**Welding positioner for 3-tonne work**

**Who and why**
- Shops that weld tanks, frames and machine bases turn heavy work by crane and weld much of it out of position. They need a floor-standing machine with a table that tilts and turns, so that each seam lies flat.
- We are an established welding equipment maker. Our customers keep machines for decades and repair them with their own fitters.
- Volume: 60 a year.

**Ratings**
- Work of 3,000 kg, its centre of gravity 300 mm above the table and 200 mm off the table's axis.
- Tilt from level to 120°, at about 0.2 rpm.
- Endless rotation both ways, 0.05 to 0.5 rpm, for a whole shift at the slowest speed.
- Welding current up to 1,000 A, kept out of bearings and gears.

**Size and mass**
- Table at least 1,200 mm across; its face no higher than 1,650 mm when level.
- With the table upright, work of 1,800 mm diameter turns clear of the base.
- Floor space within 2.2 by 1.6 m through the whole tilt; the control cabinet may stand apart.
- Below 3,000 kg, so that the crane that loads the work can place the machine.

**Must fit**
- Customers' M20 T-bolts for 22 mm slots (DIN 650).
- M12 floor anchors; M12 lugs on the welding return cables.
- Three-phase 400 V, 16 A, five-pole socket.

**Safety and environment**
- Any position holds when power fails, loaded or not.
- Emergency stops at the cabinet and in the operator's hand. ISO 12100 and EN 60204-1 apply.
- Indoors, 5 to 40 °C, with spatter and grinding dust.
- Wearing parts can be replaced on site.

**Making**
- We have a general heavy-fabrication and machine shop with a paint line. Regular suppliers cover castings, forgings, gears, pressings, plastics, hydraulics, electrical assembly and heat treatment.

**Design reasoning**

**What 3 tonnes does to two axes**

The work weighs 29.4 kN. For rotation the worst case is an upright table with the load 200 mm off centre: 29.4 × 0.2 = 5.9 kNm. For tilt, everything between the tilt axis and the table face adds lever, so I stack it low. The cradle's top lies 102 mm above the axis, the slewing ring is 70 high, the table is 36 thick, and two 2 mm pilots overlap, which gives 204 mm. The load's centre is then 504 mm up and 200 mm out, or 542 mm from the axis, and asks 16.0 kNm. The table plate, about 400 kg at 186 mm, adds 0.7 kNm. I rate tilt at 20 kNm and rotation at 7 kNm.

The axis height is a compromise between loading height and room for upright work. At 1,290 mm the level face stands at 1,494 mm. Upright work of 900 mm radius comes down to 390 mm above the floor, over a cross beam whose top is at 155 mm.

**Keeping the load over its feet**

The load's centre can swing 542 mm forward. If the base ended at the walls' front, the work would pull 29.4 × 0.56 = 16.5 kNm forward, against about 7 kNm from the frame's own weight, and the anchors would hold every lift. I run two legs forward instead. Their front anchors are 575 mm ahead of the axis, so the load stays inside them. With the work 200 mm to one side, the nearer leg takes two thirds of it, about 19.7 kN without the machine's own weight. Over 527 mm that bends a 140 × 80 × 6 hollow section (modulus about 87,500 mm³) to 119 MPa. The legs are S355.

Each wall is a box of two 10 mm plates, 80 mm apart, with bent strips as its rim and the leg let into its foot. Castings would suit the shape, but at 60 a year laser-cut plate needs no patterns and can be changed between batches. The walls' front edges slope back so that the table passes them: at 124°, the hard stop, 30 mm remains.

**Tilting from both sides**

A hydraulic cylinder struggles to cover 120° with a useful lever, and needs a lock valve to hold. I choose toothed sectors with a self-locking worm. One sector would take 20 / 0.54 = 37 kN on one mesh and twist the cradle, so there are two, of module 6 and 540 mm pitch radius, joined by a 70 mm cross shaft.

The rotation gearmotor hangs under the cradle and sweeps to 720 mm from the tilt axis. Pinions that meshed directly with the sectors would put the cross shaft at 606 mm, in its way. Sectors large enough to reach a shaft outside the sweep would have 1.7 times the area. I put 30-tooth idlers between, which moves the shaft out to 774 mm and leaves about 14 mm between the motor and the cable roller on the shaft.

From motor to cradle the ratio is 300 in the worm reducer, 76:27 in a spur stage and 180:22 at the sectors: 6,909 in all. A 1,430 rpm motor gives 0.207 rpm. At 20 kNm the cross shaft carries 2,440 N m, and the reducer gives about 990 N m with gear losses, of its 1,600.

The 2.2 kW motor looks large for 430 W at the cradle, but I expect a self-locking train to pass only about a fifth of the torque from rest. A friction hub on the motor pulley slips at 15 N m: 15 × 6,909 × 0.2 = 20.7 kNm from rest. Once running, it may reach about 39 kNm before it slips, which for a moment puts some 1,930 N m on the reducer, above its rating. The spring brake sits on the reducer's first worm, so a broken belt or slipping hub does not release the table.

The two sides do not share equally. The spur wheel sits 163 mm off centre, so 317 mm of shaft leads to the far pinion and 643 mm to the near one. If shaft twist alone decides, the far side takes two thirds, or 25 kN. On the 36 mm rim that is about 320 MPa at an idler tooth root (25,000 / (36 × 6 × 0.36)), and nearly twice that while the hub slips, so idlers and pinions are 42CrMo4, induction hardened. The sectors are C45 with hardened working teeth. An idler's teeth bend both ways; root and flank fatigue must be worked out before release. The far pinion's tangential force alone puts 25 × 863 / 743 = 29 kN on its pillow block, and 57 while the hub slips; the spur wheel's force adds to that. A UCP214 bears about 44 at rest, so a stronger one must be fitted; it isn't in the model yet.

**Bearings on a frame that cannot be milled whole**

The welded frame is too big for our mill. The trunnions therefore run in spherical plain bearings, which accept misalignment; rigid roller bearings would need both seats bored in line. Counting half the weight, the offset and the tooth force as if they all pulled one way, a pin sees about 52 kN at the rating and 77 kN while the hub slips. The bearing is rated at 245 kN. Where the 85 mm pin leaves the cradle, 124 mm from the bearing's centre, bending is then 158 MPa. At the 3 mm fillet under its flange, 148 mm out, it is 189 before the notch is counted, so fatigue there and the flange's screws are to be worked out too.

Shim packs of 0 to 6 mm lie under trunnion blocks, pillow blocks and reducer. Each idler turns on an eccentric of 3 mm throw, which sets its mesh. Keyless locking sets hold the tilt pinions, and the far one is tightened last, with both sides bearing. The cradle does fit the mill, so its ring and gearmotor seats are milled after welding.

**Turning slowly all day**

A four-point ball slewing ring carries the table and brings its own outside teeth. The load tips it with up to 29.4 × 0.42 = 12.4 kNm. A cycloidal gearmotor of 903:1 drives it through 20 teeth into 123. In all that is 5,553:1, so 2,850 rpm gives 0.51 rpm, and an inverter takes it down to a tenth. At that speed the motor's own fan would not cool it, so it has a separately driven one. At 7 kNm the reducer gives about 1,170 N m of its 1,250, and its shaft takes 24 kN of a permitted 40.

Where the ring gear meets its pinion it can draw in fingers. A guard of 2 mm sheet therefore stands round the pinion and ends 4 mm short of the ring's teeth and of the table. Two screws free it, and it slides out under the table for cleaning and grease.

The table is S355 plate, 1,400 mm across, with ten radial T-slots open below. They are 38 mm wide over the lower 16 mm, so a bolt head stays inside the plate and passes the walls and pinion.

**A separate path for 1,000 A**

The current runs from the table through a spindle and copper sleeve into four brushes, 250 A each. It goes on through an insulated copper plate and two 150 mm² leads, at 3.3 A/mm², to an insulated bar on the far wall with two M12 eyes. The leads hang in a loop that full tilt takes up. The rotation motor's leads hang free, and at large tilts they lie on a plastic roller on the cross shaft.

**Building and mending it**

Walls are welded flat, then joined by deck, webs, beam and tie, tapped and painted. Reducer, cross shaft, idlers, motor and guards follow. The cradle is built up with pins, sectors, ring, gearmotor and ring guard, then craned in with its bearing blocks. Threads for the limit switches are drilled from a jig on the far pin; table, brushes and rear cover go on last. For service, eight screws free the rear cover and, with the belt, its tensioning screw, the guards and the leads that cross the deck behind it off, the reducer slides out backwards under the motor plate. Brushes come out from below, and idler bushes and eccentrics can be renewed.

**Against the brief**

- Payload and tilt torque: 20.7 kNm from rest against about 17 needed. This rests on the starting efficiency; to be tested at rated load. Missed until the pillow blocks are stronger and the tilt reducer is confirmed for its peak or replaced by the next size.
- Tilt range and speed: met, 0 to 120° at 0.207 rpm, with stops 4° beyond each end.
- Rotation: 7 kNm against 5.9 needed, but missed until its reducer, too, is confirmed or replaced; speed met, 0.05 to 0.51 rpm, endless both ways since no lead runs to the table. Motor temperature over a shift at the slowest speed is to be tested.
- Welding current: a path past bearings and gears is provided, but the table is not insulated from its ring; heating and stray current at 1,000 A are to be tested. If any strays, insulation must go between table and ring.
- Table and face height: met, 1,400 mm (at least 1,200) and 1,494 mm (at most 1,650).
- Upright work of 1,800 mm: met, 235 mm above the cross beam.
- Floor space: met, 1.99 by 1.45 m of 2.2 by 1.6 with the table's swing, loose leads apart.
- Mass: 2,200 to 2,400 kg by estimate, of 3,000 allowed; to be weighed.
- T-bolts, M12 anchors, M12 lugs and mains plug: met, with 22 mm slots, 14 mm foot holes, 13.5 mm eyes and a five-pole 16 A plug. The cabinet's two floor holes are 14 mm, as in the feet, since 9 mm would pass only M8. They are reached with the panel off and the door open, and a socket 26 mm wide passes between the cables, which leave 28 mm.
- Holding without power: spring brakes on both drives and a self-locking worm; to be tested loaded. Without friction, tilt asks 16,700 / 6,909 = 2.4 of its brake's 8 N m. Rotation asks 5,900 / 5,553 = 1.1; the motor's maker must state what that brake holds.
- Emergency stops: met, on cabinet and pendant. Conformity to both standards is to be assessed.
- Replacement on site: met for brushes and belt; idler bushes and trunnion bearings also need a press, and stay open until a draw screw for them is supplied.
- Dust, spatter and 5 to 40 °C: to be tested.
- Decades of service: not shown until the fatigue sums are done.

The weak spots are my own trades. Load sharing depends on careful setting and still favours the far side. The rotation reducer has only 6% in hand at 7 kNm, and like the tilt reducer it goes above its rating for a moment when the drive reaches its torque limit. Apart from the pillow blocks, the work hangs on these two reducers, so before release their makers must confirm that they bear the peaks, about 1,930 N m for tilt and 1,840 for rotation, or the next size must be fitted and room made for it: the rotation motor clears the cable roller by only 14 mm, and the tilt reducer must still slide out under the motor plate. Sectors, spur wheel and ring gear are open to dust and need cleaning and grease. The ring guard leaves two places where fingers can be caught, which the risk assessment must judge: its ends, where the open teeth run past, and the table's slots, through which a finger reaches guard and pinion. A skirt round the teeth and strips in idle slots must close them; the model has neither. The model still has both reducers in their present size.



design.py (build123d, millimetres) builds the pieces and their assembly, and ends with product, the parts list, where each made piece names the folder of its shop programs. Its other words: bodies: what moves as one, the first standing still; joins: how the copies of a body hold; joints: a tree, each at 0 in the pose drawn; after: joints that move first; holds_by: the pair that keeps a setting, or hand, or load; couples: gears, screws, belts and cables; followers: pushed along until they touch; cables: drawn only; order: each copy with the way it comes from, and how far; show: about six seconds of the product at work; stands: false if it is held, hung or bolted down; mounted: what a wall, door or bench holds; in_place: wound, tied or threaded where it sits; carries: the load of its use; yearly: how many are made in a year; spec: the ratings, loads, sizes and flows of such a product; turn: leaves its place by turning; drives: what moves each axis; tools: tool points with their payload; unit: two parts of one bought reducer or screw. Part 1 of 4:

FILE: design.py
"""Two-axis welding positioner for 3,000 kg: a slotted table that turns on a cradle, which tilts by twin sectors."""
from functools import cache
from math import acos, atan2, cos, degrees, dist, hypot, pi, radians, sin, sqrt, tan

from build123d import *


BASE = (Align.CENTER, Align.CENTER, Align.MIN)
HANG = (Align.CENTER, Align.CENTER, Align.MAX)
PITCH = {4: 0.7, 5: 0.8, 6: 1, 8: 1.25, 10: 1.5, 12: 1.75, 16: 2, 20: 2.5}
CLEAR = {4: 4.5, 5: 5.5, 6: 6.6, 8: 9, 10: 11, 12: 13.5, 16: 17.5, 20: 22}
LEAD = 1  # lead-in chamfer of bores, spigots and shaft ends
PACK_T = 3  # shim packs of 0 to 6 mm take up the welded frame's errors under bearings and reducer; each is drawn as one leaf


def polar(r, angle, at=(0, 0)):
    return (at[0] + r * cos(radians(angle)), at[1] + r * sin(radians(angle)))


def circle_of(r, count, start=0):
    return [polar(r, start + 360 * k / count) for k in range(count)]


def grid(xs, ys):
    return [(x, y) for x in xs for y in ys]


def bearing_to(a, b):
    return degrees(atan2(b[1] - a[1], b[0] - a[0]))


# ---- Axes. The legs point to -x; the table tilts toward them.
AXIS_Z = 1290
AXIS = (0, AXIS_Z)
TILT_POSE, TILT_RANGE = 1.5, 120
TABLE_POSE = 15

# ---- Frame
FOOT_T = 15
PLATE_T, STRIP_T, STRIP_R = 10, 8, 10
TUBE_W, TUBE_H, TUBE_T, TUBE_R = 80, 140, 6, 9  # hollow section 140 x 80 x 6
WALL_Y = 584
WALL_IN, WALL_OUT = WALL_Y - TUBE_W / 2 - PLATE_T, WALL_Y + TUBE_W / 2 + PLATE_T
RAIL_X, KNEE_X, REAR_X, WALL_TOP = 20, 385, 1200, 1280
RAIL_TOP = FOOT_T + TUBE_H + STRIP_T
SEAT_ANGLE, SEAT_DROP, SEAT_NOSE = 34, 92, 138  # the wall's sloping corner, measured from the tilt axis
NOSE = polar(-SEAT_NOSE, SEAT_ANGLE, polar(SEAT_DROP, SEAT_ANGLE - 90, AXIS))
KNEE = (KNEE_X, NOSE[1] - (KNEE_X - NOSE[0]) / tan(radians(SEAT_ANGLE)))
CREST = (NOSE[0] + (WALL_TOP - NOSE[1]) / tan(radians(SEAT_ANGLE)), WALL_TOP)
FRONT_STRIP = [NOSE, KNEE, (KNEE_X, RAIL_TOP), (RAIL_X, RAIL_TOP)]
BACK_STRIP = [(REAR_X, FOOT_T), (REAR_X, WALL_TOP), (CREST[0] + 5, WALL_TOP)]
LEG_TIP, LEG_END, LEG_BEVEL, NOSE_CAP_T, NOSE_CAP_R = -540, 380, 80, 6, 8
LEG_VENT, LEG_VENT_D = (-360, 32), 8
NOSE_CAP = [(LEG_TIP + LEG_BEVEL, FOOT_T + TUBE_H), (LEG_TIP, FOOT_T + TUBE_H - LEG_BEVEL), (LEG_TIP, FOOT_T)]
BEAM_X, BEAM_L = -165, 2 * WALL_Y - TUBE_W
TIE_X, TIE_L = 840, 2 * WALL_IN
FOOT_L, FOOT_W, FOOT_OUT, ANCHOR_D = 185, 120, 60, 14  # anchors M12
FOOT_HOLES = grid([25], [-42, 42])
REAR_FOOT_X = REAR_X + FOOT_OUT
SOLE_L, SOLE_W = 472, 124
BRACE_T, BRACE_TOE, BRACE_LEAN, BRACE_SNIPE = 15, 131, 76, 15
LUG_T, LUG_H, LUG_OUT, LUG_HEEL, LUG_R, LUG_Z, LUG_XS = 15, 168, 90, 32, 48, 877, (200, 985)
LUG_EYE, LUG_EYE_AT = (56, 36), (44, 116)
CABLE_HOLE, CABLE_HOLE_D = (1150, 406), 40
WALL_TAPS = grid([637, 997], [574, 830])  # spare M6 threads in the near wall
CLEAT, CLEAT_PITCH, CLEAT_BORE, WALL_CLEAT, DECK_CLEAT = (50, 20, 26), 25, 10.2, (700, 800), (520, -292.5)
WINDOW, WINDOW_AT = (380, 480), (880, 860)  # in the inner plate
HAND_HOLE_D = 120  # a key reaches the far pinion's locking set through it
RATING_PLATE, RATING_AT = (90, 76, 1), (485, 789)
DECK_Z, DECK_T, WEB_T = 300, 12, 8
DECK_END, KERB = REAR_X - 2 - WEB_T, 15  # the rear web stands proud of the deck
PEDESTAL_X, PEDESTAL_L, PEDESTAL_W, PEDESTAL_YS, HOOD_PEDESTAL_Y, CAP_T = 400, 280, 80, (-383, 360), 245, 25
PEDESTAL = [(0, PEDESTAL_W), (0, 0), (PEDESTAL_L, 0), (PEDESTAL_L, PEDESTAL_W)]
JACK, JACK_AT, JACK_TOP, JACK_L = (120, 50, 20), 13, 27, 45  # screws at both ends set each pillow block and take its thrust
COVER_T, COVER_L, COVER_FOOT = 2, 2 * WALL_IN - 4, 225
COVER = [(REAR_X, COVER_FOOT), (REAR_X, WALL_TOP), (TIE_X - TUBE_W / 2, WALL_TOP)]
COVER_SCREW_YS, COVER_SCREW_Z = (-450, -150, 150, 450), 255
COVER_VENTS, COVER_VENT = grid(range(760, 1161, 40), [-380, -230]), (120, 10)

# ---- Trunnions
PAD_T, PAD_FROM, PAD_TO = 30, STRIP_T - SEAT_NOSE, 114
BLOCK_W, BLOCK_H, BLOCK_TOP, BLOCK_BODY, BLOCK_FOOT, BLOCK_FOOT_T, BLOCK_CORNER, BLOCK_R = 96, 80, 72, 68, 112, 30, 28, 11
BLOCK_BOLTS, BLOCK_DOWELS, BLOCK_DOWEL_D = grid([-93, 93], [-24, 24]), grid([-93, 93], [0]), 12
NIPPLE_AT, GREASE_D = 15, 4
SCALE_R, SCALE_LONG, SCALE_SHORT, TICK_W, TICK_DEEP, SCALE_STEP = 65, 10, 6, 1.5, 0.5, 10
JOURNAL_D, BUSH_D, BUSH_W, BALL_D, BALL_W, JOURNAL_PLAY, BUSH_PRESS = 60, 90, 36, 80, 44, 0.03, 0.03  # spherical plain bearing GE 60 ES, ISO 12240-1, a sliding fit on a hardened and ground journal
BLOCK_MOUTH_D, SHIM_D, SHIM_T, END_PLAY = 76, 75, 2, 0.3  # the shims are chosen to suit the welded cradle's width
PIN_D, PIN_FLANGE_D, PIN_FLANGE_T, PIN_BOLTS = 85, 138, 20, circle_of(58, 6)  # the flange stays 13 from top and ribs, clear of their welds
PIN_SEAT_D, PIN_SEAT = 142, 1  # spot face for the flange
PIN_FILLET, PIN_CHAMFER = 3, 3.5  # ground fillet under the flange, and the chamfer of the side's bore that clears it
CAM_GAP = 4  # between limit cam and wall; it varies with the shims
PIN_SHOULDER, PIN_END = WALL_Y - BALL_W / 2 - END_PLAY - SHIM_T, WALL_OUT + CAM_GAP
PIN_END_SCREWS = circle_of(19, 3, 90)
END_CAP_D, END_CAP_T, POINTER_W, POINTER_R = 86, 3, 6, 58
CAM_T, CAM_LOW, CAM_HIGH, CAM_RAMP, CAM_HOLE, CAM_WASHER = 12, 104, 110, 6, 11, (24, 8.4, 2)  # the wide holes let both trip angles be set
SWITCH_ANGLES, SWITCH_AT, SWITCH_BODY, SWITCH_HOLES = (-22, -58), 135, (70, 32, 24), grid([20], [-10, 10])  # tapped at assembly from a jig on the far pin, so that the switches follow the axis on any pack
ROLLER_D, PLUNGER_D = 12, 10

# ---- Cradle, measured from the tilt axis with the table level
CRADLE_X, CRADLE_Y, CRADLE_TOP, TOP_T, TOP_LIP = 440, 460, 102, 20, 3
UNDER_TOP = CRADLE_TOP - TOP_T
TOP_EYES = grid([-385, 385], [-385, 385])  # M12, for lifting eyes
SIDE_T, SIDE_LOW, SIDE_CORNER, END_T, END_LOW = 25, -205, 38, 12, -158
SIDE_IN, END_IN = CRADLE_Y - SIDE_T, CRADLE_X - END_T
NOTCH_Z, NOTCH_TOP, NOTCH_FOOT = -106, 282, 343
RIB_T, CROSS_RIB_X, SHORT_RIB_END, PIN_RIB_X = 10, 260, -90, 88
CORE_D, CORE_T, CORE_H = 355.6, 8, 150  # pipe DN 350
PIN_RIB_FROM = sqrt((CORE_D / 2) ** 2 - (PIN_RIB_X - RIB_T / 2) ** 2)
SECTOR_T, RIM_T, RIM_R, SECTOR_NOTCH_D = 40, 36, 485, 104
SECTOR_Y = CRADLE_Y + SECTOR_T / 2
SECTOR_BOLTS = grid([way * (112 + 98 * k) for way in (-1, 1) for k in range(4)], [-22, -98, -174])
SECTOR_DOWELS, SECTOR_DOWEL_D = grid([-377, 377], [-70]), 20
SECTOR_EYES, SECTOR_EYE_D = [polar(395, -90 + a) for a in (-41, 0, 41)], 165
SECTOR_SLINGS, SECTOR_SLING_D = [polar(410, -90 + a) for a in (-19, 19)], 20
OVERRUN, STOP_X, STOP_Z = 4, 355, 12  # two lugs on the far side meet blocks on the wall so many degrees past level and full tilt
STOP_LUG, STOP_BLOCK = (50, 80, WALL_IN - CRADLE_Y - 5), (80, 100, 25)

# ---- Tilt train: V-belt 1:1, worm reducer 300:1, spur stage 76:27, pinions and idlers into the sectors 180:22
BACKLASH = 0.12  # off each wheel; a mesh has twice that
TILT_M, SECTOR_N, IDLER_N, PINION_N = 6, 180, 30, 22  # the sectors are true half circles about the trunnions
BULL_M, BULL_N, DRIVE_N, WORM_FIRST, WORM_SECOND = 6, 76, 27, 5, 60
SHAFT_AT, SHAFT_D, SHAFT_L, SHAFT_PLAY = (PEDESTAL_X + PEDESTAL_L / 2, 735), 70, 1040, 0.045  # ground h8
PINION_W, PINION_BORE, PINION_SET = 50, 84, (116, 20, 48, 8)  # keyless locking set: its flange's diameter and thickness, its screws' radius and size
BULL_Y, BULL_W, BULL_BORE, BULL_SET = 163, 50, 110, (118, 10, 46, 10)
SET_GRIP = 0.05  # by so much a tightened set squeezes the shaft and swells the hub
BULL_TAPS = circle_of(130, 6, 30)  # M10, for a puller
# The hanging motor sweeps out to radius 720, through the place of a shaft whose pinions would mesh with the sectors themselves; hence the idlers
IDLER_W, IDLER_BORE, IDLER_BUSH_FLANGE, IDLER_PLAY, IDLER_FLOAT = 44, 96, (110, 5), 0.13, 0.5  # journal d8; the bush's bore closes as it is pressed in
STUB_D, STUB_BODY_D, STUB_PLAY = 60, 110, 0.04
ECCENTRIC_D, THROW, ECCENTRIC_COLLAR, TOMMY = 80, 3, 12, (6, 8)  # turned by a hook spanner, it sets the idler into its sector; the end screw clamps it
IDLER_REACH, IDLER_STEP, SHAFT_REACH = TILT_M * (SECTOR_N + IDLER_N) / 2, TILT_M * (IDLER_N + PINION_N) / 2, dist(AXIS, SHAFT_AT)
IDLER_AT = polar(IDLER_REACH, bearing_to(AXIS, SHAFT_AT) + degrees(acos((IDLER_REACH**2 + SHAFT_REACH**2 - IDLER_STEP**2) / (2 * IDLER_REACH * SHAFT_REACH))), AXIS)
STUB_AT = polar(THROW, bearing_to(AXIS, IDLER_AT) + 90, IDLER_AT)
STUB_ROOT, STUB_COLLAR = WALL_OUT - PLATE_T, SECTOR_Y + IDLER_W / 2 + IDLER_BUSH_FLANGE[1] + ECCENTRIC_COLLAR
ECCENTRIC_END = SECTOR_Y - IDLER_W / 2 - IDLER_FLOAT
STUB_END = ECCENTRIC_END + 0.5  # short of the eccentric's end, so that the washer clamps it
WASHER_D, WASHER_T, WEDGE_WASHER = 98, 10, (25.4, 17, 3.4)  # the end screws are tightened to 150 N m
LOCK_T = WEDGE_WASHER[2]
PILLOW_H, PILLOW_L, PILLOW_W, PILLOW_FOOT_T, PILLOW_BOLTS, PILLOW_RING = 79.4, 266, 72, 27, grid([-105, 105], [0]), (125, 89, 74)  # UCP214
PILLOW_SLOT, PILLOW_WASHER = (30, 25), (37, 21, 3)
PEDESTAL_H = SHAFT_AT[1] - PILLOW_H - PACK_T - CAP_T - DECK_Z
ROLLER_TUBE, ROLLER_FROM, ROLLER_TO = (80, 70.4), PEDESTAL_YS[0] + PILLOW_RING[2] / 2 + 1, BULL_Y - BULL_W / 2 - 1  # it idles on the shaft, and the motor's leads roll over it
SEAT, WORM_Y = (400, 290, 20), -25
SEAT_RELIEF_D = 24  # holes in the deck under the seat's threads take the tap, and the screws' tips on a thin pack
WORM_LOW, WORM_CENTRES, WORM_R, WORM_HALF, WORM_FOOT_T, WORM_BOLTS = 165, 175, 190, 85, 35, grid([-160, 160], [-122, 122])  # size 175
WORM_FOOT, WORM_FOOT_Y, WORM_Z = (2 * WORM_R + 8, 80), 100, DECK_Z + SEAT[2] + PACK_T
WORM_OUT_Z = WORM_Z + WORM_LOW + WORM_CENTRES
WORM_OUT = (SHAFT_AT[0] + sqrt((BULL_M * (BULL_N + DRIVE_N) / 2) ** 2 - (SHAFT_AT[1] - WORM_OUT_Z) ** 2), WORM_OUT_Z)
FIRST_X, FIRST_CENTRES, FIRST_HALF = 230, 100, 100  # first worm stage, size 100
WORM_BRAKE_D, WORM_BRAKE_L = 106, 58  # on the first worm, so that it holds without belt or slip hub
WORM_IN = (WORM_OUT[0] + FIRST_X, WORM_OUT_Z - WORM_CENTRES + FIRST_CENTRES)
DRIVE_W, DRIVE_BORE, DRIVE_KEY = 60, 65, (18, 11, 7, 4.4)
PULLEY_D, PULLEY_BORE, PULLEY_KEY, BELT_L, BELT_Y = 125, 28, (8, 7, 4, 3.3), 1250, 108  # SPA
MOTOR_AT = (WORM_IN[0], WORM_IN[1] + (BELT_L - pi * PULLEY_D) / 2)
MOTOR_H, MOTOR_D, MOTOR_L, MOTOR_FOOT_T, MOTOR_SHOULDER = 100, 196, 330, 13, 85  # IEC 100L B3
MOTOR_BOLTS = grid([-80, 80], [-63, -203])
MOTOR_PLATE_X, MOTOR_PLATE_T, MOTOR_PLATE_H, MOTOR_SLOT = MOTOR_AT[0] + MOTOR_H, 12, 240, 50  # the reducer slides out under it
MOTOR_FOOT_EDGE, BELT_LUG, BELT_LUG_Y, BELT_SCREW_L = 97, (40, 40, 20), -70, 80  # a screw under the motor's foot tensions the belt

# ---- Guards of belt, drive pinion and tilt pinions
GUARD_X, GUARD_IN, GUARD_OUT, GUARD_Z, GUARD_H, GUARD_HOLE = MOTOR_AT[0] - 78, 88, 154, WORM_IN[1] - 80, 610, 8
GUARD = [(GUARD_X, GUARD_IN + COVER_T + 1), (GUARD_X, GUARD_OUT), (MOTOR_PLATE_X, GUARD_OUT), (MOTOR_PLATE_X, GUARD_OUT + 30)]
GUARD_BACK = [(GUARD_X - COVER_T, GUARD_IN), (MOTOR_PLATE_X, GUARD_IN), (MOTOR_PLATE_X, GUARD_OUT - 4)]
GUARD_END, SHAFT_HOLE = (MOTOR_PLATE_X - GUARD_X - 2 * COVER_T, GUARD_OUT - GUARD[0][1]), 44
GUARD_TAPS = grid([GUARD_OUT + 17, GUARD_OUT - 18], [-90, 90])
HOOD_R, HOOD_Y, HOOD_FOOT = 97, 226, 50
HOOD = [(-58, HOOD_R), (HOOD_R, HOOD_R), (HOOD_R, -HOOD_R), (-128, -HOOD_R)]
HOOD_X, HOOD_Z, HOOD_H = PEDESTAL_X + PEDESTAL_L, WORM_OUT[1] - HOOD_R - COVER_T, 2 * (HOOD_R + COVER_T)
HOOD_STAND = [(HOOD_X, HOOD_Y + HOOD_FOOT), (HOOD_X, HOOD_Y), (WORM_OUT[0] + HOOD_R + COVER_T, HOOD_Y)]
HOOD_TAPS = grid([HOOD_Y + 32], [HOOD_Z + 12, HOOD_Z + 48])
MESH_ANGLE, POST_D, POST_BORE, POST_L = bearing_to(AXIS, IDLER_AT), 14, 9, 100
PINION_GUARD = [(-85, 106), (160, 106), (225, 41), (225, -148), (-92, -148)]  # from the idler's centre, x pointing away from the trunnion
POST_AT = [(60, PINION_GUARD[0][1] + COVER_T + POST_D / 2), (30, PINION_GUARD[-1][1] - COVER_T - POST_D / 2)]
POST_TAPS = [polar(y, MESH_ANGLE + 90, polar(x, MESH_ANGLE, IDLER_AT)) for x, y in POST_AT]
GUARD_PLATE = [(-140, 127, 20), (145, 127, 20), (229, 43, 4), (229, -169, 4), (-140, -169, 20)]

# ---- Table and its drive, measured as the cradle is
TABLE_D, TABLE_T, TABLE_BORE = 1400, 36, 50
HEAD_ROOM, ACCESS_D = (30, 12), 28  # a groove over the inner race's screws, and two holes to reach them by
SLOTS, SLOT_W, SLOT_FROM, SLOT_TO = 10, 22, 376, 654
TEE_W, TEE_DEEP = 38, 16  # T-slots DIN 650 - 22, open below: the head of an M20 bolt DIN 787 lies inside the table, and passes pinion and walls
TABLE_TAPS = circle_of(335, SLOTS, 180 / SLOTS)  # M10, for lifting eyes
MARK_RS, MARK_DEEP = range(150, 651, 100), 1  # centring rings
RING_M, RING_N, RING_SHIFT, RING_TIP_D, RING_H, RING_STEP, RING_PILOT = 5, 123, 0.5, 629, 70, 10, 2  # slewing ring JB/T 2300 011.25.500
RING_BORE, RING_INNER_D, RING_OUTER_D, RING_BALL = 398, 498, 602, 25
RING_INNER_R = 217
GREASE_ANGLES, GREASE_R, GREASE_PIPE_L, ELBOW_DROP, ELBOW_STUD = (27, 207), 190, 220, 20, 17  # two pipes bring the ring's grease ports out under the cradle
RING_INNER_BOLTS, RING_OUTER_BOLTS, ACCESS_HOLES = circle_of(RING_INNER_R, 20), circle_of(283, 20, 9), circle_of(RING_INNER_R, 2, 90)
RING_Z, PILOT_PLAY, TABLE_SINK = CRADLE_TOP - RING_PILOT, 0.2, 17
TABLE_Z = RING_Z + RING_H - RING_PILOT
TURN_N, TURN_W, TURN_Z = 20, 54, RING_Z + 8
SPLINES, TURN_BORE, SPLINE_D, SPLINE_W, SPLINE_R, TURN_JOURNAL_D = 8, 52, 60, 10, 0.5, 70  # spline ISO 14, 8 x 52 x 60
TURN_HUB_D, TURN_HUB_L = 80, 15  # it lengthens the spline
TURN_AT = polar(RING_M * ((RING_N + TURN_N) / 2 + RING_SHIFT), 225)
RING_GUARD, RING_GUARD_H, RING_GUARD_ANGLE = [(-56, -97), (97, -97), (97, 97), (-56, 97)], 62, bearing_to((0, 0), TURN_AT)  # from the pinion's centre, x pointing away from the ring; 4 short of ring teeth and table
RING_GUARD_FOOT, RING_GUARD_SCREW_YS = (28, 140, 4), (-50, 50)
RING_GUARD_FOOT_X = RING_GUARD[1][0] + RING_GUARD_FOOT[0] / 2
KEEPER_D, KEEPER_T, KEEPER_ROOM = 64, 8, (66, 9)
CYCLO_RATIO, CYCLO_SPIGOT, CYCLO_FLANGE_D, CYCLO_FLANGE_T, CYCLO_BOLTS = 43 * 21, 180, 300, 20, circle_of(132, 6, 45)
CYCLO_STAGES = [(236, -243), (150, -318), (108, -373), (128, -386)]  # diameter and lower end of each housing
TURN_MOTOR_D, TURN_MOTOR_END, TURN_COWL_END, BOX_ANGLE = 130, -553, -648, 135
COWL_T, BRAKE_D, BRAKE_END, FAN_D, FAN_H, FAN_HUB_D = 1.5, 96, -603, 112, 16, 44

# ---- Welding return: a copper sleeve under the table runs in four brushes
ROTOR_D, ROTOR_FLANGE_D, ROTOR_FLANGE_T, ROTOR_SEAT_D, ROTOR_BOLTS, ROTOR_PILOT = 86, 146, 14, 80, circle_of(61, 4, 45), 6
SLEEVE_D, SLEEVE_L, SLEEVE_Z, SLEEVE_PRESS, CENTRE_HOLE_D = 100, 56, -22, 0.09, 120
INSULATOR_D, INSULATOR_H, INSULATORS = 32, 40, circle_of(108, 4, 45)
BRUSH_PLATE_D, BRUSH_PLATE_T, PLATE_LUGS = 316, 10, [polar(141, a) for a in (-45, 45)]
BRUSH_PLATE_Z = UNDER_TOP - INSULATOR_H - BRUSH_PLATE_T
HOLDER, HOLDER_R, HOLDER_POCKET, HOLDER_DEEP, HOLDER_SCREWS, PIGTAIL_HOLE = (70, 80, 50), 54, (42, 36, 11), 60, grid([35], [-31, 31]), 16
TAG_T, TAG_BARREL_D, TAG_L = 3, 9.5, 32
BRUSH_PLAY, BRUSH_L, BRUSH_Z = 0.3, 36, BRUSH_PLATE_Z - HOLDER[2] / 2
SPRING_D, SPRING_WIRE, SPRING_FREE, SPRING_FITTED = 30, 2, 56, HOLDER_R + HOLDER_DEEP - SLEEVE_D / 2 - BRUSH_L
BAR, BAR_PAD, BAR_AT, BAR_STEP, BAR_LUG, BAR_EYE = (300, 50, 10), (140, 50, 15), (860, 1190), 80, 85, 128  # outside the far wall
RETURN_HOLES = grid([BAR_AT[0] - BAR_LUG, BAR_AT[0] + BAR_LUG], [1040])
RETURN_CLEAT, RETURN_PITCH, RETURN_D, CLEAT_PAD, CLEAT_PAD_TAP, CLEAT_Z = (90, 30, 36), 44, 20, (140, 50, 15), (-55, 0), -150
TIE_Z = WALL_TOP - COVER_T - TUBE_H / 2
LUG_PALM_T, LUG_WASHER = 5, (23, 10.5, 2.5)

# ---- Terminal box and control cabinet
JUNCTION, JUNCTION_AT, JUNCTION_SCREWS = (160, 140, 80), (930, -330), grid([-50, 50], [82])
PLUGS = {  # no plug fits another's socket: way out of the box, place along that side, thread, pitch, diameter, length
    "Rotation plug": ((-1, 0, 0), -35, 23, 1, 28, 70), "Fan plug": ((-1, 0, 0), 35, 12, 1, 20, 50), "Tilt plug": ((0, -1, 0), 0, 17, 1, 22, 50),
    "Level plug": ((1, 0, 0), -48, 12, 1, 16, 45), "End plug": ((1, 0, 0), 0, 12, 1, 16, 45), "Pendant plug": ((1, 0, 0), 48, 16, 0.75, 20, 55),
    "Power plug": ((0, 0, 1), -38, 40, 1.5, 46, 90), "Control plug": ((0, 0, 1), 42, 27, 1, 32, 70)}
SOCKET_Z, SOCKET_L = 45, 8
FRAME_EARTH, EARTH_WASHER, STUD_FLANGE_T, STUD_L = (JUNCTION_AT[0], JUNCTION_AT[1] + 115), (10, 5.3, 0.6), 1, 12
CABINET_AT, CABINET_L, CABINET_DEEP, CABINET_H, CABINET_T, CABINET_LIP = (615, -968), 375, 106, 342, 1.5, 26
CABINET = [(0, CABINET_LIP), (0, 0), (CABINET_DEEP, 0), (CABINET_DEEP, CABINET_H), (0, CABINET_H), (0, CABINET_H - CABINET_LIP)]
PANEL_L, DOOR_GAP, DOOR_EDGE, PANEL_SCREWS = 228, 2, 10, grid([20, 200], [18, CABINET_H - 18])
DOOR_H, MULLION_W = CABINET_H - 2 * DOOR_EDGE, 24
MULLION_XS = (0, PANEL_L + (DOOR_GAP - MULLION_W) / 2, CABINET_L - MULLION_W)  # with the lips they frame both openings
GASKET_T, GASKET_GAP = 3, 2  # foam, squeezed by a third
LIFT_PIN_AT = (335, CABINET_H - CABINET_LIP - 4)  # under the top lip: the shut door cannot be lifted off its hinges
LAMPS, START_AT, STOP_AT, BUTTON_HOLE = [(108, 186), (146, 186)], (108, 135), (152, 135), 22.3
LOCK_AT, LOCK_HOLE, HINGE_ZS = (258, 168), 19.2, (50, 252)
ISOLATOR_AT, VENT_AT, VENT, GLANDS, MAINS_GLAND, GLAND_HOLE = (42, 252), (53, 112), (84, 100), [(26, 32), (66, 32)], (58, 133), 20.3
CABINET_ANCHORS, EARTH_STUDS = grid([54, 353], [46]), [(200, 122), (340, 122)]  # M12 into the floor, with room for a socket between the cables; studs inside panel and door
RAIL_ZS, DIN_L, DIN_XS = (72, 272), (280, 175), (65, 50)
INVERTER, INVERTER_AT, EARTH_AT = (124, 78, 142), (297, 219), (335, 118)  # 50 of free air above and below the inverter
OUTLET_AT, OUTLET = (CABINET_DEEP / 2, 266), (76, 100)
RESISTOR, RESISTOR_AT, RESISTOR_HOLE = (180, 40, 70), (200, 180), 12  # outside, on the cabinet's back
MAINS_PLUG_D, MAINS_PLUG_L, MAINS_PLUG_AT, MAINS_PLUG_ANGLE = 66, 140, (1200, -820), 25


# ---- Shared features
def rounded(corners):
    """A face through corners (x, y) or (x, y, radius)."""
    with BuildSketch(mode=Mode.PRIVATE) as outline:
        Polygon(*[c[:2] for c in corners], align=None)
        for corner in corners:
            if len(corner) > 2:
                fillet(outline.vertices().sort_by_distance((*corner[:2], 0))[0], corner[2])
    face = outline.sketch_local.face()
    return face if face.normal_at().Z > 0 else -face


def turns(path):
    """The angle of each bend of a path; positive to the left."""
    return [(bearing_to(b, c) - bearing_to(a, b) + 180) % 360 - 180 for a, b, c in zip(path, path[1:], path[2:])]


def bent_section(path, t, r):
    """The section of a strip whose thickness lies left of path, with bends of inside radius r."""
    near, far = [path[0]], [polar(t, bearing_to(*path[:2]) + 90, path[0])]
    for before, corner, turn in zip(path, path[1:], turns(path)):
        near.append((*corner, r + t * (turn > 0)))
        far.append((*polar(t / cos(radians(turn / 2)), bearing_to(before, corner) + 90 + turn / 2, corner), r + t * (turn < 0)))
    return rounded(near + [path[-1], polar(t, bearing_to(*path[-2:]) + 90, path[-1])] + far[::-1])


def spin(profile):
    """Revolves (radius, z) corners about z."""
    revolve(Plane.XZ * rounded(profile), Axis.Z)


def bores(places, d, z0, z1):
    with Locations(*[(x, y, z0) for x, y in places]):
        Cylinder(d / 2, z1 - z0, align=BASE, mode=Mode.SUBTRACT)


def blind_taps(planes, d, depth, pitch=None):
    """Threads that go depth into each plane, with the tap drill three pitches deeper."""
    pitch = pitch or PITCH[d]
    with Locations(*planes):
        Cylinder(d / 2, depth, align=HANG, mode=Mode.SUBTRACT)
        Cylinder((d - pitch) / 2, depth + 3 * pitch, align=HANG, mode=Mode.SUBTRACT)


def facing(origin, way, x=None):
    return Plane(origin, x_dir=x, z_dir=way).location


def keyway(d, key, z0, z1):
    with Locations((0, 0, z0)):
        Box(d / 2 + key[3], key[0], z1 - z0, align=(Align.MIN, Align.CENTER, Align.MIN), mode=Mode.SUBTRACT)


def shaft_key(d, key, z0, z1):
    """The key of a bought shaft, on its +x side."""
    with Locations((0, 0, z0)):
        Box(d / 2 + key[1] - key[2], key[0], z1 - z0, align=(Align.MIN, Align.CENTER, Align.MIN))


@cache
def gear(module, teeth, shift=0, tip_d=None):
    """A hobbed 20 degree wheel with a tooth on +x: involute flanks, and the fillets that the hob's corners leave."""
    pressure, pitch, corner = radians(20), module * teeth / 2, 0.2 * module
    base, root, tip = pitch * cos(pressure), pitch - (1.25 - shift) * module, tip_d / 2 if tip_d else pitch + module
    deep, half_tooth = pitch - root - corner, (pi * module / 2 - BACKLASH) / 2 + shift * module * tan(pressure)
    involute = lambda r: tan(acos(base / r)) - acos(base / r)
    flank_at = lambda r: (r, degrees(half_tooth / pitch + involute(pitch) - involute(r)))

    def fillet_at(lean):
        roll = deep * tan(lean)
        x, y = pitch - deep - corner * cos(lean), roll + corner * sin(lean)
        return hypot(x, y), degrees((half_tooth + deep * tan(pressure) + corner / cos(pressure) + roll) / pitch - atan2(y, x))

    side = [fillet_at(radians(lean)) for lean in (0, 22, 40, 54, 64, 70)]
    side += [flank_at(side[-1][0] + (tip - side[-1][0]) * f) for f in (0.12, 0.3, 0.52, 0.76, 1)]
    edges = []
    for k in range(teeth):
        mid, after = 360 * k / teeth, 360 * (k + 1) / teeth
        up, down = [polar(r, mid - half) for r, half in side], [polar(r, mid + half) for r, half in side[::-1]]
        edges += [Edge.make_spline(up), Edge.make_three_point_arc(up[-1], polar(tip, mid), down[0]), Edge.make_spline(down)]
        edges += [Edge.make_three_point_arc(down[-1], polar(root, (mid + after) / 2), polar(root, after - side[0][1]))]
    return Face(Wire(edges))


def meshing(centre, teeth, angle, other, other_teeth):
    """The angle at which the other wheel meshes with the first."""
    line = bearing_to(centre, other)
    return line + 180 + ((line - angle) * teeth / 360 % 1 - 0.5) * 360 / other_teeth


def make_bent(path, t, r, width):
    with BuildPart() as strip:
        extrude(bent_section(path, t, r), width)
    return strip.part


def make_tube(length):
    with BuildPart() as tube:
        with BuildSketch(Plane.YZ):
            RectangleRounded(TUBE_W, TUBE_H, TUBE_R)
            RectangleRounded(TUBE_W - 2 * TUBE_T, TUBE_H - 2 * TUBE_T, TUBE_R - TUBE_T, mode=Mode.SUBTRACT)
        extrude(amount=length / 2, both=True)
    return tube.part


def make_flat(length, width, t):
    with BuildPart() as flat:
        Box(length, width, t, align=BASE)
    return flat.part


def make_ring(outer, bore, length):
    with BuildPart() as ring:
        Cylinder(outer / 2, length, align=BASE)
        bores([(0, 0)], bore, 0, length)
    return ring.part


# ---- Frame: each wall is a welded box of two plates and a rim, with the leg let into its rail
WALL = [(RAIL_X, FOOT_T), (REAR_X, FOOT_T), (REAR_X, WALL_TOP, STRIP_R + STRIP_T), CREST, NOSE, (*KNEE, STRIP_R), (KNEE_X, RAIL_TOP, STRIP_R), (RAIL_X, RAIL_TOP)]
SWITCH_TAPS = [polar(y, a + 90, polar(SWITCH_AT + x, a, AXIS)) for a in SWITCH_ANGLES for x, y in SWITCH_HOLES]


def make_near_wall_plate():
    with BuildPart() as plate:
        extrude(rounded(WALL), PLATE_T)
        bores([CABLE_HOLE], CABLE_HOLE_D, 0, PLATE_T)
        bores(WALL_TAPS, 6, 0, PLATE_T)
    return plate.part


def make_far_wall_plate():
    with BuildPart() as plate:
        extrude(rounded(WALL), PLATE_T)
        bores([CABLE_HOLE, *RETURN_HOLES], CABLE_HOLE_D, 0, PLATE_T)
        bores([SHAFT_AT], HAND_HOLE_D, 0, PLATE_T)
        bores(SWITCH_TAPS, 5, 0, PLATE_T)
        bores([WALL_CLEAT], 6, 0, PLATE_T)
    return plate.part


def make_inner_wall_plate():
    with BuildPart() as plate:
        extrude(rounded(WALL), PLATE_T)
        bores([CABLE_HOLE], CABLE_HOLE_D, 0, PLATE_T)
        bores([STUB_AT], STUB_BODY_D + 0.1, 0, PLATE_T)
        bores([SHAFT_AT], HAND_HOLE_D, 0, PLATE_T)
        bores(POST_TAPS, 8, 0, PLATE_T)
        with BuildSketch(), Locations(WINDOW_AT):
            RectangleRounded(*WINDOW, 60)
        extrude(amount=PLATE_T, mode=Mode.SUBTRACT)
    return plate.part


def make_front_strip():
    return make_bent(FRONT_STRIP, STRIP_T, STRIP_R, TUBE_W)


def make_back_strip():
    return make_bent(BACK_STRIP, STRIP_T, STRIP_R, TUBE_W)


def make_nose_cap():
    return make_bent(NOSE_CAP, NOSE_CAP_T, NOSE_CAP_R, TUBE_W)


def make_pedestal():
    return make_bent(PEDESTAL, STRIP_T, STRIP_R, PEDESTAL_H)


HOOD_PEDESTAL_TAPS = [(PEDESTAL_L, y - HOOD_PEDESTAL_Y + PEDESTAL_W / 2, z - DECK_Z) for y, z in HOOD_TAPS]


def make_hood_pedestal():
    with BuildPart() as pedestal:
        add(make_pedestal())
        with Locations(*[facing(at, (1, 0, 0)) for at in HOOD_PEDESTAL_TAPS]):
            Cylinder(6 / 2, STRIP_T, align=HANG, mode=Mode.SUBTRACT)
    return pedestal.part


LEG_FROM = LEG_TIP + NOSE_CAP_T
LEG_L = LEG_END - LEG_FROM
LEG_CUT = LEG_BEVEL + NOSE_CAP_T * (sqrt(2) - 1)
LEG_VENT_AT = (LEG_VENT[0] - LEG_FROM - LEG_L / 2, -TUBE_W / 2, LEG_VENT[1] - FOOT_T - TUBE_H / 2)


def make_leg():
    tip, top = -LEG_L / 2, TUBE_H / 2
    with BuildPart() as leg:
        add(make_tube(LEG_L))
        bevel = rounded([(tip, -top), (tip, top - LEG_CUT, NOSE_CAP_R), (tip + LEG_CUT + 5, top + 5), (tip - 5, top + 5), (tip - 5, -top)])
        extrude(Plane.XZ * bevel, TUBE_W, both=True, mode=Mode.SUBTRACT)
        with Locations(facing(LEG_VENT_AT, (0, -1, 0))):
            Cylinder(LEG_VENT_D / 2, TUBE_T, align=HANG, mode=Mode.SUBTRACT)
    return leg.part


def make_cross_beam():
    return make_tube(BEAM_L)


TIE_TOP_TAPS = list(COVER_SCREW_YS)


def make_top_tie():
    with BuildPart() as tie:
        add(make_tube(TIE_L))
        bores([(x, 0) for x in TIE_TOP_TAPS], 6, TUBE_H / 2 - TUBE_T, TUBE_H / 2)
        bores([(0, 0)], 8, -TUBE_H / 2, TUBE_T - TUBE_H / 2)
    return tie.part


def make_foot_plate():
    with BuildPart() as foot:
        with BuildSketch(), Locations((FOOT_L / 2, 0)):
            RectangleRounded(FOOT_L, FOOT_W, 8)
        extrude(amount=FOOT_T)
        bores(FOOT_HOLES, ANCHOR_D, 0, FOOT_T)
    return foot.part


def make_sole_plate():
    return make_flat(SOLE_L, SOLE_W, FOOT_T)


def make_knee_brace():
    with BuildPart() as brace:
        extrude(rounded([(BRACE_TOE, RAIL_TOP), (KNEE_X - BRACE_SNIPE, RAIL_TOP), (KNEE_X, RAIL_TOP + BRACE_SNIPE), (*KNEE, STRIP_R),
                         polar(BRACE_LEAN, 90 + SEAT_ANGLE, KNEE)]), BRACE_T)
    return brace.part


def make_lifting_lug():
    with BuildPart() as lug:
        extrude(rounded([(0, 0), (LUG_HEEL, 0), (LUG_OUT, LUG_H - LUG_R - 16, LUG_R), (LUG_OUT, LUG_H, LUG_R), (0, LUG_H)]), LUG_T)
        with BuildSketch(), Locations(LUG_EYE_AT):
            SlotOverall(*LUG_EYE, rotation=90)
        extrude(amount=LUG_T, mode=Mode.SUBTRACT)
    return lug.part


def make_rating_plate():
    with BuildPart() as plate:
        with BuildSketch():
            RectangleRounded(*RATING_PLATE[:2], 2)
        extrude(amount=RATING_PLATE[2])
    return plate.part


DECK_TAPS = [(JUNCTION_AT[0] + x, JUNCTION_AT[1] + y) for x, y in JUNCTION_SCREWS] + [DECK_CLEAT]
DECK_RELIEFS = [(WORM_OUT[0] + x, WORM_Y + y) for x, y in WORM_BOLTS]
WEB_XS = (KNEE_X, PEDESTAL_X + PEDESTAL_L - WEB_T, WORM_OUT[0] + WORM_BOLTS[-1][0])  # under the pedestals' flanges and the reducer's rear screws
WEB_H, REAR_WEB_H = DECK_Z - DECK_T - FOOT_T, DECK_Z + KERB - FOOT_T
WEB_TAPS = [(y, COVER_SCREW_Z - FOOT_T - REAR_WEB_H / 2) for y in COVER_SCREW_YS]


def make_deck_plate():
    with BuildPart() as deck:
        with Locations(((KNEE_X + DECK_END) / 2, 0)):
            Box(DECK_END - KNEE_X, 2 * WALL_IN, DECK_T, align=BASE)
        bores(DECK_RELIEFS, SEAT_RELIEF_D, 0, DECK_T)
        bores(DECK_TAPS, 6, 0, DECK_T)
        bores([FRAME_EARTH], 5, 0, DECK_T)
    return deck.part


def make_deck_web():
    return make_flat(2 * WALL_IN, WEB_H, WEB_T)


def make_rear_web():
    with BuildPart() as web:
        Box(2 * WALL_IN, REAR_WEB_H, WEB_T, align=BASE)
        bores(WEB_TAPS, 6, 0, WEB_T)
    return web.part


def make_reducer_seat():
    with BuildPart() as seat:
        Box(*SEAT, align=BASE)
        bores(WORM_BOLTS, 16, 0, SEAT[2])
    return seat.part


def make_pedestal_cap():
    with BuildPart() as cap:
        Box(PEDESTAL_L, PEDESTAL_W, CAP_T, align=BASE)
        bores(PILLOW_BOLTS, 20, 0, CAP_T)
    return cap.part


def make_pack(length, width, *holes):
    with BuildPart() as pack:
        with BuildSketch():
            RectangleRounded(length, width, 3)
        extrude(amount=-PACK_T)
        for places, d in holes:
            bores(places, d, -PACK_T, 0)
    return pack.part


def make_block_pack():
    return make_pack(2 * BLOCK_FOOT, TUBE_W, (BLOCK_BOLTS, CLEAR[16]), (BLOCK_DOWELS, BLOCK_DOWEL_D + 2))


def make_pillow_pack():
    return make_pack(PILLOW_L, PILLOW_W, (PILLOW_BOLTS, CLEAR[20]))


def make_reducer_pack():
    return make_pack(*WORM_FOOT, ([(x, y - WORM_FOOT_Y) for x, y in WORM_BOLTS if y > 0], CLEAR[16]))


def make_stop_block():
    return make_flat(*STOP_BLOCK)


def make_belt_lug():
    with BuildPart() as lug:
        Box(*BELT_LUG, align=BASE)
        bores([(0, 0)], 10, 0, BELT_LUG[2])
    return lug.part


JACK_TAPS = [(JACK[0] / 2 - JACK_TOP + JACK_AT, 0)]


def make_jack_lug():
    with BuildPart() as lug:
        Box(*JACK, align=BASE)
        bores(JACK_TAPS, 16, 0, JACK[2])
    return lug.part


def make_motor_plate():
    """The slots let the motor rise to tension the belt."""
    with BuildPart() as plate:
        Box(2 * WALL_IN, MOTOR_PLATE_H, MOTOR_PLATE_T, align=BASE)
        with BuildSketch(), Locations(*[(MOTOR_SHOULDER + y, z) for z, y in MOTOR_BOLTS]):
            SlotOverall(MOTOR_SLOT, 12, rotation=90)
        extrude(amount=MOTOR_PLATE_T, mode=Mode.SUBTRACT)
        bores(GUARD_TAPS, 6, 0, MOTOR_PLATE_T)
    return plate.part


def guard_screw_holes(taps):
    with Locations(*[facing((MOTOR_PLATE_X, y, MOTOR_AT[1] + z - GUARD_Z), (1, 0, 0)) for y, z in taps]):
        Cylinder(GUARD_HOLE / 2, COVER_T, align=HANG, mode=Mode.SUBTRACT)


def make_belt_guard():
    with BuildPart() as guard:
        extrude(bent_section(GUARD, COVER_T, COVER_T), GUARD_H)
        guard_screw_holes(GUARD_TAPS[:2])
    return guard.part


def make_guard_end():
    with BuildPart() as end:
        with BuildSketch():
            RectangleRounded(*GUARD_END, COVER_T, align=Align.MIN)
        extrude(amount=COVER_T)
    return end.part


def make_guard_back():
    with BuildPart() as back:
        extrude(bent_section(GUARD_BACK, COVER_T, COVER_T), GUARD_H)
        guard_screw_holes(GUARD_TAPS[2:])
        with BuildSketch(Plane.XZ.offset(-GUARD_IN)):
            with Locations((WORM_IN[0], WORM_IN[1] - GUARD_Z)):
                Circle(SHAFT_HOLE / 2)
            with Locations((MOTOR_AT[0], MOTOR_AT[1] - GUARD_Z)):
                SlotOverall(SHAFT_HOLE + 36, SHAFT_HOLE, rotation=90)
        extrude(amount=-COVER_T, mode=Mode.SUBTRACT)
    return back.part


def make_hood():
    return make_bent(HOOD, COVER_T, COVER_T, HOOD_Y - GUARD_IN)


def make_hood_stand():
    with BuildPart() as stand:
        extrude(bent_section(HOOD_STAND, COVER_T, COVER_T), HOOD_H)
        with Locations(*[facing((HOOD_X, y, z - HOOD_Z), (-1, 0, 0)) for y, z in HOOD_TAPS]):
            Cylinder(GUARD_HOLE / 2, COVER_T, align=HANG, mode=Mode.SUBTRACT)
    return stand.part


def make_pinion_guard():
    return make_bent(PINION_GUARD, COVER_T, COVER_T, POST_L - COVER_T)


def make_guard_post():
    return make_ring(POST_D, POST_BORE, POST_L)


def make_guard_plate():
    """A slot lets it drop over the cross shaft and its locking set."""
    x, y = polar(IDLER_STEP, bearing_to(IDLER_AT, SHAFT_AT) - MESH_ANGLE)
    with BuildPart() as plate:
        with BuildSketch():
            add(rounded(GUARD_PLATE))
            with Locations((x, y - 75)):
                SlotCenterToCenter(150, PINION_SET[0] + 8, rotation=90, mode=Mode.SUBTRACT)
        extrude(amount=COVER_T)
        bores([(0, 0)], 32, 0, COVER_T)
        bores(POST_AT, CLEAR[8], 0, COVER_T)
    return plate.part


def make_rear_cover():
    middle = COVER_L / 2
    with BuildPart() as cover:
        extrude(bent_section(COVER, COVER_T, COVER_T), COVER_L)
        with Locations(*[facing((TIE_X, WALL_TOP, middle - y), (0, 1, 0)) for y in COVER_SCREW_YS],
                       *[facing((REAR_X, COVER_SCREW_Z, middle - y), (1, 0, 0)) for y in COVER_SCREW_YS]):
            Cylinder(8 / 2, COVER_T, align=HANG, mode=Mode.SUBTRACT)
        with BuildSketch(Plane.YZ.offset(REAR_X)), Locations(*[(z, middle - y) for z, y in COVER_VENTS]):
            SlotOverall(*COVER_VENT, rotation=90)
        extrude(amount=-COVER_T, mode=Mode.SUBTRACT)
    return cover.part


# ---- Trunnions
def make_bearing_pad():
    with BuildPart() as pad:
        with Locations(((PAD_FROM + PAD_TO) / 2, 0)):
            Box(PAD_TO - PAD_FROM, TUBE_W, PAD_T, align=HANG)
        bores(BLOCK_BOLTS, 16, -PAD_T, 0)
        bores(BLOCK_DOWELS, BLOCK_DOWEL_D, -PAD_T, 0)
    return pad.part


BLOCK_HALF = [(BLOCK_FOOT, -BLOCK_H), (BLOCK_FOOT, BLOCK_FOOT_T - BLOCK_H), (BLOCK_BODY, BLOCK_FOOT_T - BLOCK_H, BLOCK_R),
              (BLOCK_BODY, BLOCK_TOP - BLOCK_CORNER), (BLOCK_BODY - BLOCK_CORNER, BLOCK_TOP)]
BLOCK = BLOCK_HALF + [(-x, *rest) for x, *rest in BLOCK_HALF[::-1]]
TICKS = [(tilt - 90 - SEAT_ANGLE, SCALE_SHORT if tilt % 30 else SCALE_LONG) for tilt in range(0, TILT_RANGE + 1, SCALE_STEP)]


def make_trunnion_block():
    """x runs along the wall's slope; the top face bears the tilt scale, and the bearing is pressed in from the other."""
    with BuildPart() as block:
        extrude(rounded(BLOCK), BLOCK_W / 2, both=True)
        bores([(0, 0)], BLOCK_MOUTH_D, -BLOCK_W / 2, BLOCK_W / 2)
        bores([(0, 0)], BUSH_D, -BLOCK_W / 2, BUSH_W / 2)
        chamfer(block.edges().filter_by(GeomType.CIRCLE).filter_by(lambda e: e.radius > BLOCK_R + 1 and abs(e.arc_center.Z) > BUSH_W), LEAD)
        for places, d in ((BLOCK_BOLTS, CLEAR[16]), (BLOCK_DOWELS, BLOCK_DOWEL_D)):
            with Locations(*[facing((x, -BLOCK_H, z), (0, 1, 0)) for x, z in places]):
                Cylinder(d / 2, BLOCK_FOOT_T, align=BASE, mode=Mode.SUBTRACT)
        blind_taps([facing((BLOCK_BODY, NIPPLE_AT, 0), (1, 0, 0))], 8, 9, 1)
        with Locations(facing((BLOCK_BODY, NIPPLE_AT, 0), (1, 0, 0))):
            Cylinder(GREASE_D / 2, BLOCK_BODY / 2, align=HANG, mode=Mode.SUBTRACT)
        for angle, length in TICKS:
            with BuildSketch(Plane.XY.offset(BLOCK_W / 2)), Locations(polar(SCALE_R - length / 2, angle)):
                SlotCenterToCenter(length, TICK_W, rotation=angle)
            extrude(amount=-TICK_DEEP, mode=Mode.SUBTRACT)
    return block.part


PIN_L, PIN_STEP = PIN_END - SIDE_IN, PIN_SHOULDER - SIDE_IN
PIN_FIT_R, PIN_RUN_R, PIN_BACK = (PIN_D - 0.04) / 2, (JOURNAL_D - JOURNAL_PLAY) / 2, PIN_SEAT - PIN_FLANGE_T
PIN = [(PIN_FLANGE_D / 2, PIN_BACK), (PIN_FLANGE_D / 2, PIN_SEAT), (PIN_FIT_R, PIN_SEAT, PIN_FILLET), (PIN_FIT_R, PIN_STEP - LEAD), (PIN_FIT_R - LEAD, PIN_STEP),
       (PIN_RUN_R, PIN_STEP), (PIN_RUN_R, PIN_L - LEAD), (PIN_RUN_R - LEAD, PIN_L)]


def make_trunnion_pin():
    with BuildPart() as pin:
        spin([(0, PIN_BACK), *PIN, (0, PIN_L)])
        bores(PIN_BOLTS, CLEAR[12], PIN_BACK, PIN_SEAT)
        blind_taps([(x, y, PIN_L) for x, y in PIN_END_SCREWS], 8, 20)
    return pin.part


def make_pointer_cap():
    with BuildPart() as cap:
        with BuildSketch():
            Circle(END_CAP_D / 2)
            add(rounded([(-POINTER_W / 2, 0), (-POINTER_W / 2, POINTER_W - POINTER_R), (0, -POINTER_R, 0.5), (POINTER_W / 2, POINTER_W - POINTER_R), (POINTER_W / 2, 0)]))
        extrude(amount=END_CAP_T)
        bores(PIN_END_SCREWS, CLEAR[8], 0, END_CAP_T)
    return cap.part


CAM_DIP = (SWITCH_ANGLES[1] - TILT_RANGE, SWITCH_ANGLES[0])  # the low arc; its ramps press the switches at level and at full tilt


def make_limit_cam():
    start, end = CAM_DIP[0] + 2, CAM_DIP[1] - 2
    with BuildPart() as cam:
        with BuildSketch():
            with BuildLine():
                low = CenterArc((0, 0), CAM_LOW, start, end - start)
                high = CenterArc((0, 0), CAM_HIGH, end + CAM_RAMP, 360 - (end - start) - 2 * CAM_RAMP)
                Line(low @ 1, high @ 0)
                Line(high @ 1, low @ 0)
            make_face()
        extrude(amount=CAM_T)
        bores(PIN_END_SCREWS, CAM_HOLE, 0, CAM_T)
    return cam.part


# ---- Cradle
TOP_TAPS_M12 = [(TURN_AT[0] + x, TURN_AT[1] + y) for x, y in CYCLO_BOLTS]
GREASE_HOLES = [polar(GREASE_R, angle) for angle in GREASE_ANGLES]
RING_GUARD_TAPS = [polar(y, RING_GUARD_ANGLE + 90, polar(RING_GUARD_FOOT_X, RING_GUARD_ANGLE, TURN_AT)) for y in RING_GUARD_SCREW_YS]

def make_cradle_top():
    with BuildPart() as top:
        Box(2 * (CRADLE_X + TOP_LIP), 2 * CRADLE_Y, TOP_T, align=HANG)
        bores([(0, 0)], RING_INNER_D + PILOT_PLAY, -RING_PILOT, 0)
        bores([(0, 0)], CENTRE_HOLE_D, -TOP_T, 0)
        bores([TURN_AT], CYCLO_SPIGOT, -TOP_T, 0)
        bores(RING_INNER_BOLTS, 16, -TOP_T, 0)
        bores(TOP_TAPS_M12 + TOP_EYES, 12, -TOP_T, 0)
        bores(INSULATORS, 10, -TOP_T, 0)
        bores(GREASE_HOLES, CLEAR[10], -TOP_T, 0)
        bores(RING_GUARD_TAPS, 6, -TOP_T, 0)
    return top.part


SIDE = [(-END_IN, UNDER_TOP), (-END_IN, SIDE_LOW + SIDE_CORNER), (SIDE_CORNER - END_IN, SIDE_LOW), (END_IN - SIDE_CORNER, SIDE_LOW), (END_IN, SIDE_LOW + SIDE_CORNER), (END_IN, UNDER_TOP)]


def make_cradle_side():
    with BuildPart() as side:
        extrude(rounded(SIDE), SIDE_T)
        bores([(0, 0)], PIN_D, 0, SIDE_T)
        bores([(0, 0)], PIN_SEAT_D, 0, PIN_SEAT)
        chamfer(side.edges().filter_by(GeomType.CIRCLE).group_by(SortBy.RADIUS)[0].sort_by(Axis.Z)[0], PIN_CHAMFER)
        bores(PIN_BOLTS, 12, 0, SIDE_T)
        bores(SECTOR_BOLTS, CLEAR[12], 0, SIDE_T)
        bores(SECTOR_DOWELS, SECTOR_DOWEL_D, 0, SIDE_T)
    return side.part


def make_cradle_end():
    half = [(NOTCH_TOP, NOTCH_Z), (NOTCH_FOOT, END_LOW), (CRADLE_Y, END_LOW), (CRADLE_Y, UNDER_TOP)]
    with BuildPart() as end:
        extrude(rounded(half + [(-y, z) for y, z in half[::-1]]), END_T)
    return end.part


def make_rear_rib():
    return make_flat(2 * SIDE_IN, UNDER_TOP - NOTCH_Z, RIB_T)


def make_front_rib():
    """It stops short of the gearmotor."""
    with BuildPart() as rib:
        extrude(rounded([(SHORT_RIB_END, UNDER_TOP), (SHORT_RIB_END, NOTCH_Z, 20), (SIDE_IN, NOTCH_Z), (SIDE_IN, UNDER_TOP)]), RIB_T)
    return rib.part


def make_trunnion_rib():
    return make_flat(SIDE_IN - PIN_RIB_FROM, CORE_H, RIB_T)


def make_centre_tube():
    return make_ring(CORE_D, CORE_D - 2 * CORE_T, CORE_H)


def make_stop_lug():
    return make_flat(*STOP_LUG)


def make_cleat_pad():
    with BuildPart() as pad:
        Box(*CLEAT_PAD, align=BASE)
        bores([CLEAT_PAD_TAP], 8, 0, CLEAT_PAD[2])
    return pad.part


SECTOR_TIP = TILT_M * (SECTOR_N + 2) / 2


def make_sector():
    """Half a wheel; the rim is faced on both sides."""
    with BuildPart() as sector:
        with BuildSketch():
            add(gear(TILT_M, SECTOR_N))
            Rectangle(3 * SECTOR_TIP, 2 * SECTOR_TIP, align=(Align.CENTER, Align.MIN), mode=Mode.SUBTRACT)
        extrude(amount=RIM_T / 2, both=True)
        with BuildSketch():
            Circle(RIM_R)
            Rectangle(3 * SECTOR_TIP, 2 * SECTOR_TIP, align=(Align.CENTER, Align.MIN), mode=Mode.SUBTRACT)
        extrude(amount=SECTOR_T / 2, both=True)
        for places, d in (([(0, 0)], SECTOR_NOTCH_D), (SECTOR_EYES, SECTOR_EYE_D), (SECTOR_SLINGS, SECTOR_SLING_D), (SECTOR_DOWELS, SECTOR_DOWEL_D), (SECTOR_BOLTS, 12)):
            bores(places, d, -SECTOR_T / 2, SECTOR_T / 2)
    return sector.part


# ---- Tilt train
STUB_L, STUB_STEP, STUB_FIT_R = STUB_ROOT - STUB_END, STUB_ROOT - STUB_COLLAR, (STUB_D - STUB_PLAY) / 2
STUB = [(STUB_BODY_D / 2, 0), (STUB_BODY_D / 2, STUB_STEP - LEAD), (STUB_BODY_D / 2 - LEAD, STUB_STEP), (STUB_FIT_R, STUB_STEP), (STUB_FIT_R, STUB_L - LEAD), (STUB_FIT_R - LEAD, STUB_L)]


def make_idler_stub():
    with BuildPart() as stub:
        spin([(0, 0), *STUB, (0, STUB_L)])
        blind_taps([(0, 0, STUB_L)], 16, 32)
    return stub.part


ECCENTRIC_L, ECCENTRIC_R = STUB_COLLAR - ECCENTRIC_END, (ECCENTRIC_D - IDLER_PLAY) / 2
TOMMY_HOLES = [facing((*polar(STUB_BODY_D / 2, angle), ECCENTRIC_COLLAR / 2), (*polar(1, angle), 0)) for angle in range(0, 360, 90)]


def eccentric_outside(stock=0):
    r = ECCENTRIC_R + stock
    return [(STUB_BODY_D / 2, 0), (STUB_BODY_D / 2, ECCENTRIC_COLLAR), (r, ECCENTRIC_COLLAR), (r, ECCENTRIC_L - LEAD - stock), (ECCENTRIC_R - LEAD, ECCENTRIC_L)]


def make_idler_eccentric():
    size, deep = TOMMY
    with BuildPart() as drilled:
        spin([(0, 0), (size / 2, 0), (size / 2, -deep), (0, -deep - 0.3 * size)])
    with BuildPart() as eccentric:
        spin([(0, 0), *eccentric_outside(), (0, ECCENTRIC_L)])
        bores([(THROW, 0)], STUB_D, 0, ECCENTRIC_L)
        chamfer(eccentric.edges().filter_by(GeomType.CIRCLE).filter_by(lambda e: e.radius < ECCENTRIC_R - 2 * LEAD).sort_by(Axis.Z)[0], LEAD)
        with Locations(*TOMMY_HOLES):
            add(drilled, mode=Mode.SUBTRACT)
    return eccentric.part


def chamfered_bore(d, z0, z1):
    return [(d / 2 + LEAD, z0), (d / 2, z0 + LEAD), (d / 2, z1 - LEAD), (d / 2 + LEAD, z1)]


def cut_bore(d, z0, z1):
    revolve(Plane.XZ * rounded([(0, z0), *chamfered_bore(d, z0, z1), (0, z1)]), Axis.Z, mode=Mode.SUBTRACT)


def make_idler():
    with BuildPart() as idler:
        extrude(gear(TILT_M, IDLER_N), IDLER_W)
        cut_bore(IDLER_BORE, 0, IDLER_W)
    return idler.part


def make_tilt_pinion():
    with BuildPart() as pinion:
        extrude(gear(TILT_M, PINION_N), PINION_W)
        cut_bore(PINION_BORE, 0, PINION_W)
    return pinion.part


def make_cross_shaft():
    with BuildPart() as shaft:
        Cylinder((SHAFT_D - SHAFT_PLAY) / 2, SHAFT_L)
    return shaft.part


def make_cable_roller():
    return make_ring(*ROLLER_TUBE, ROLLER_TO - ROLLER_FROM)


def make_bull_gear():
    with BuildPart() as wheel:
        extrude(gear(BULL_M, BULL_N), BULL_W)
        cut_bore(BULL_BORE, 0, BULL_W)
        bores(BULL_TAPS, 10, 0, BULL_W)
    return wheel.part


def make_drive_pinion():
    with BuildPart() as pinion:
        extrude(gear(BULL_M, DRIVE_N), DRIVE_W)
        cut_bore(DRIVE_BORE, 0, DRIVE_W)
        keyway(DRIVE_BORE, DRIVE_KEY, 0, DRIVE_W)
    return pinion.part


def make_end_washer():
    return make_ring(WASHER_D, CLEAR[16], WASHER_T)


# ---- Table
GROOVE_Z = RING_PILOT + HEAD_ROOM[1]
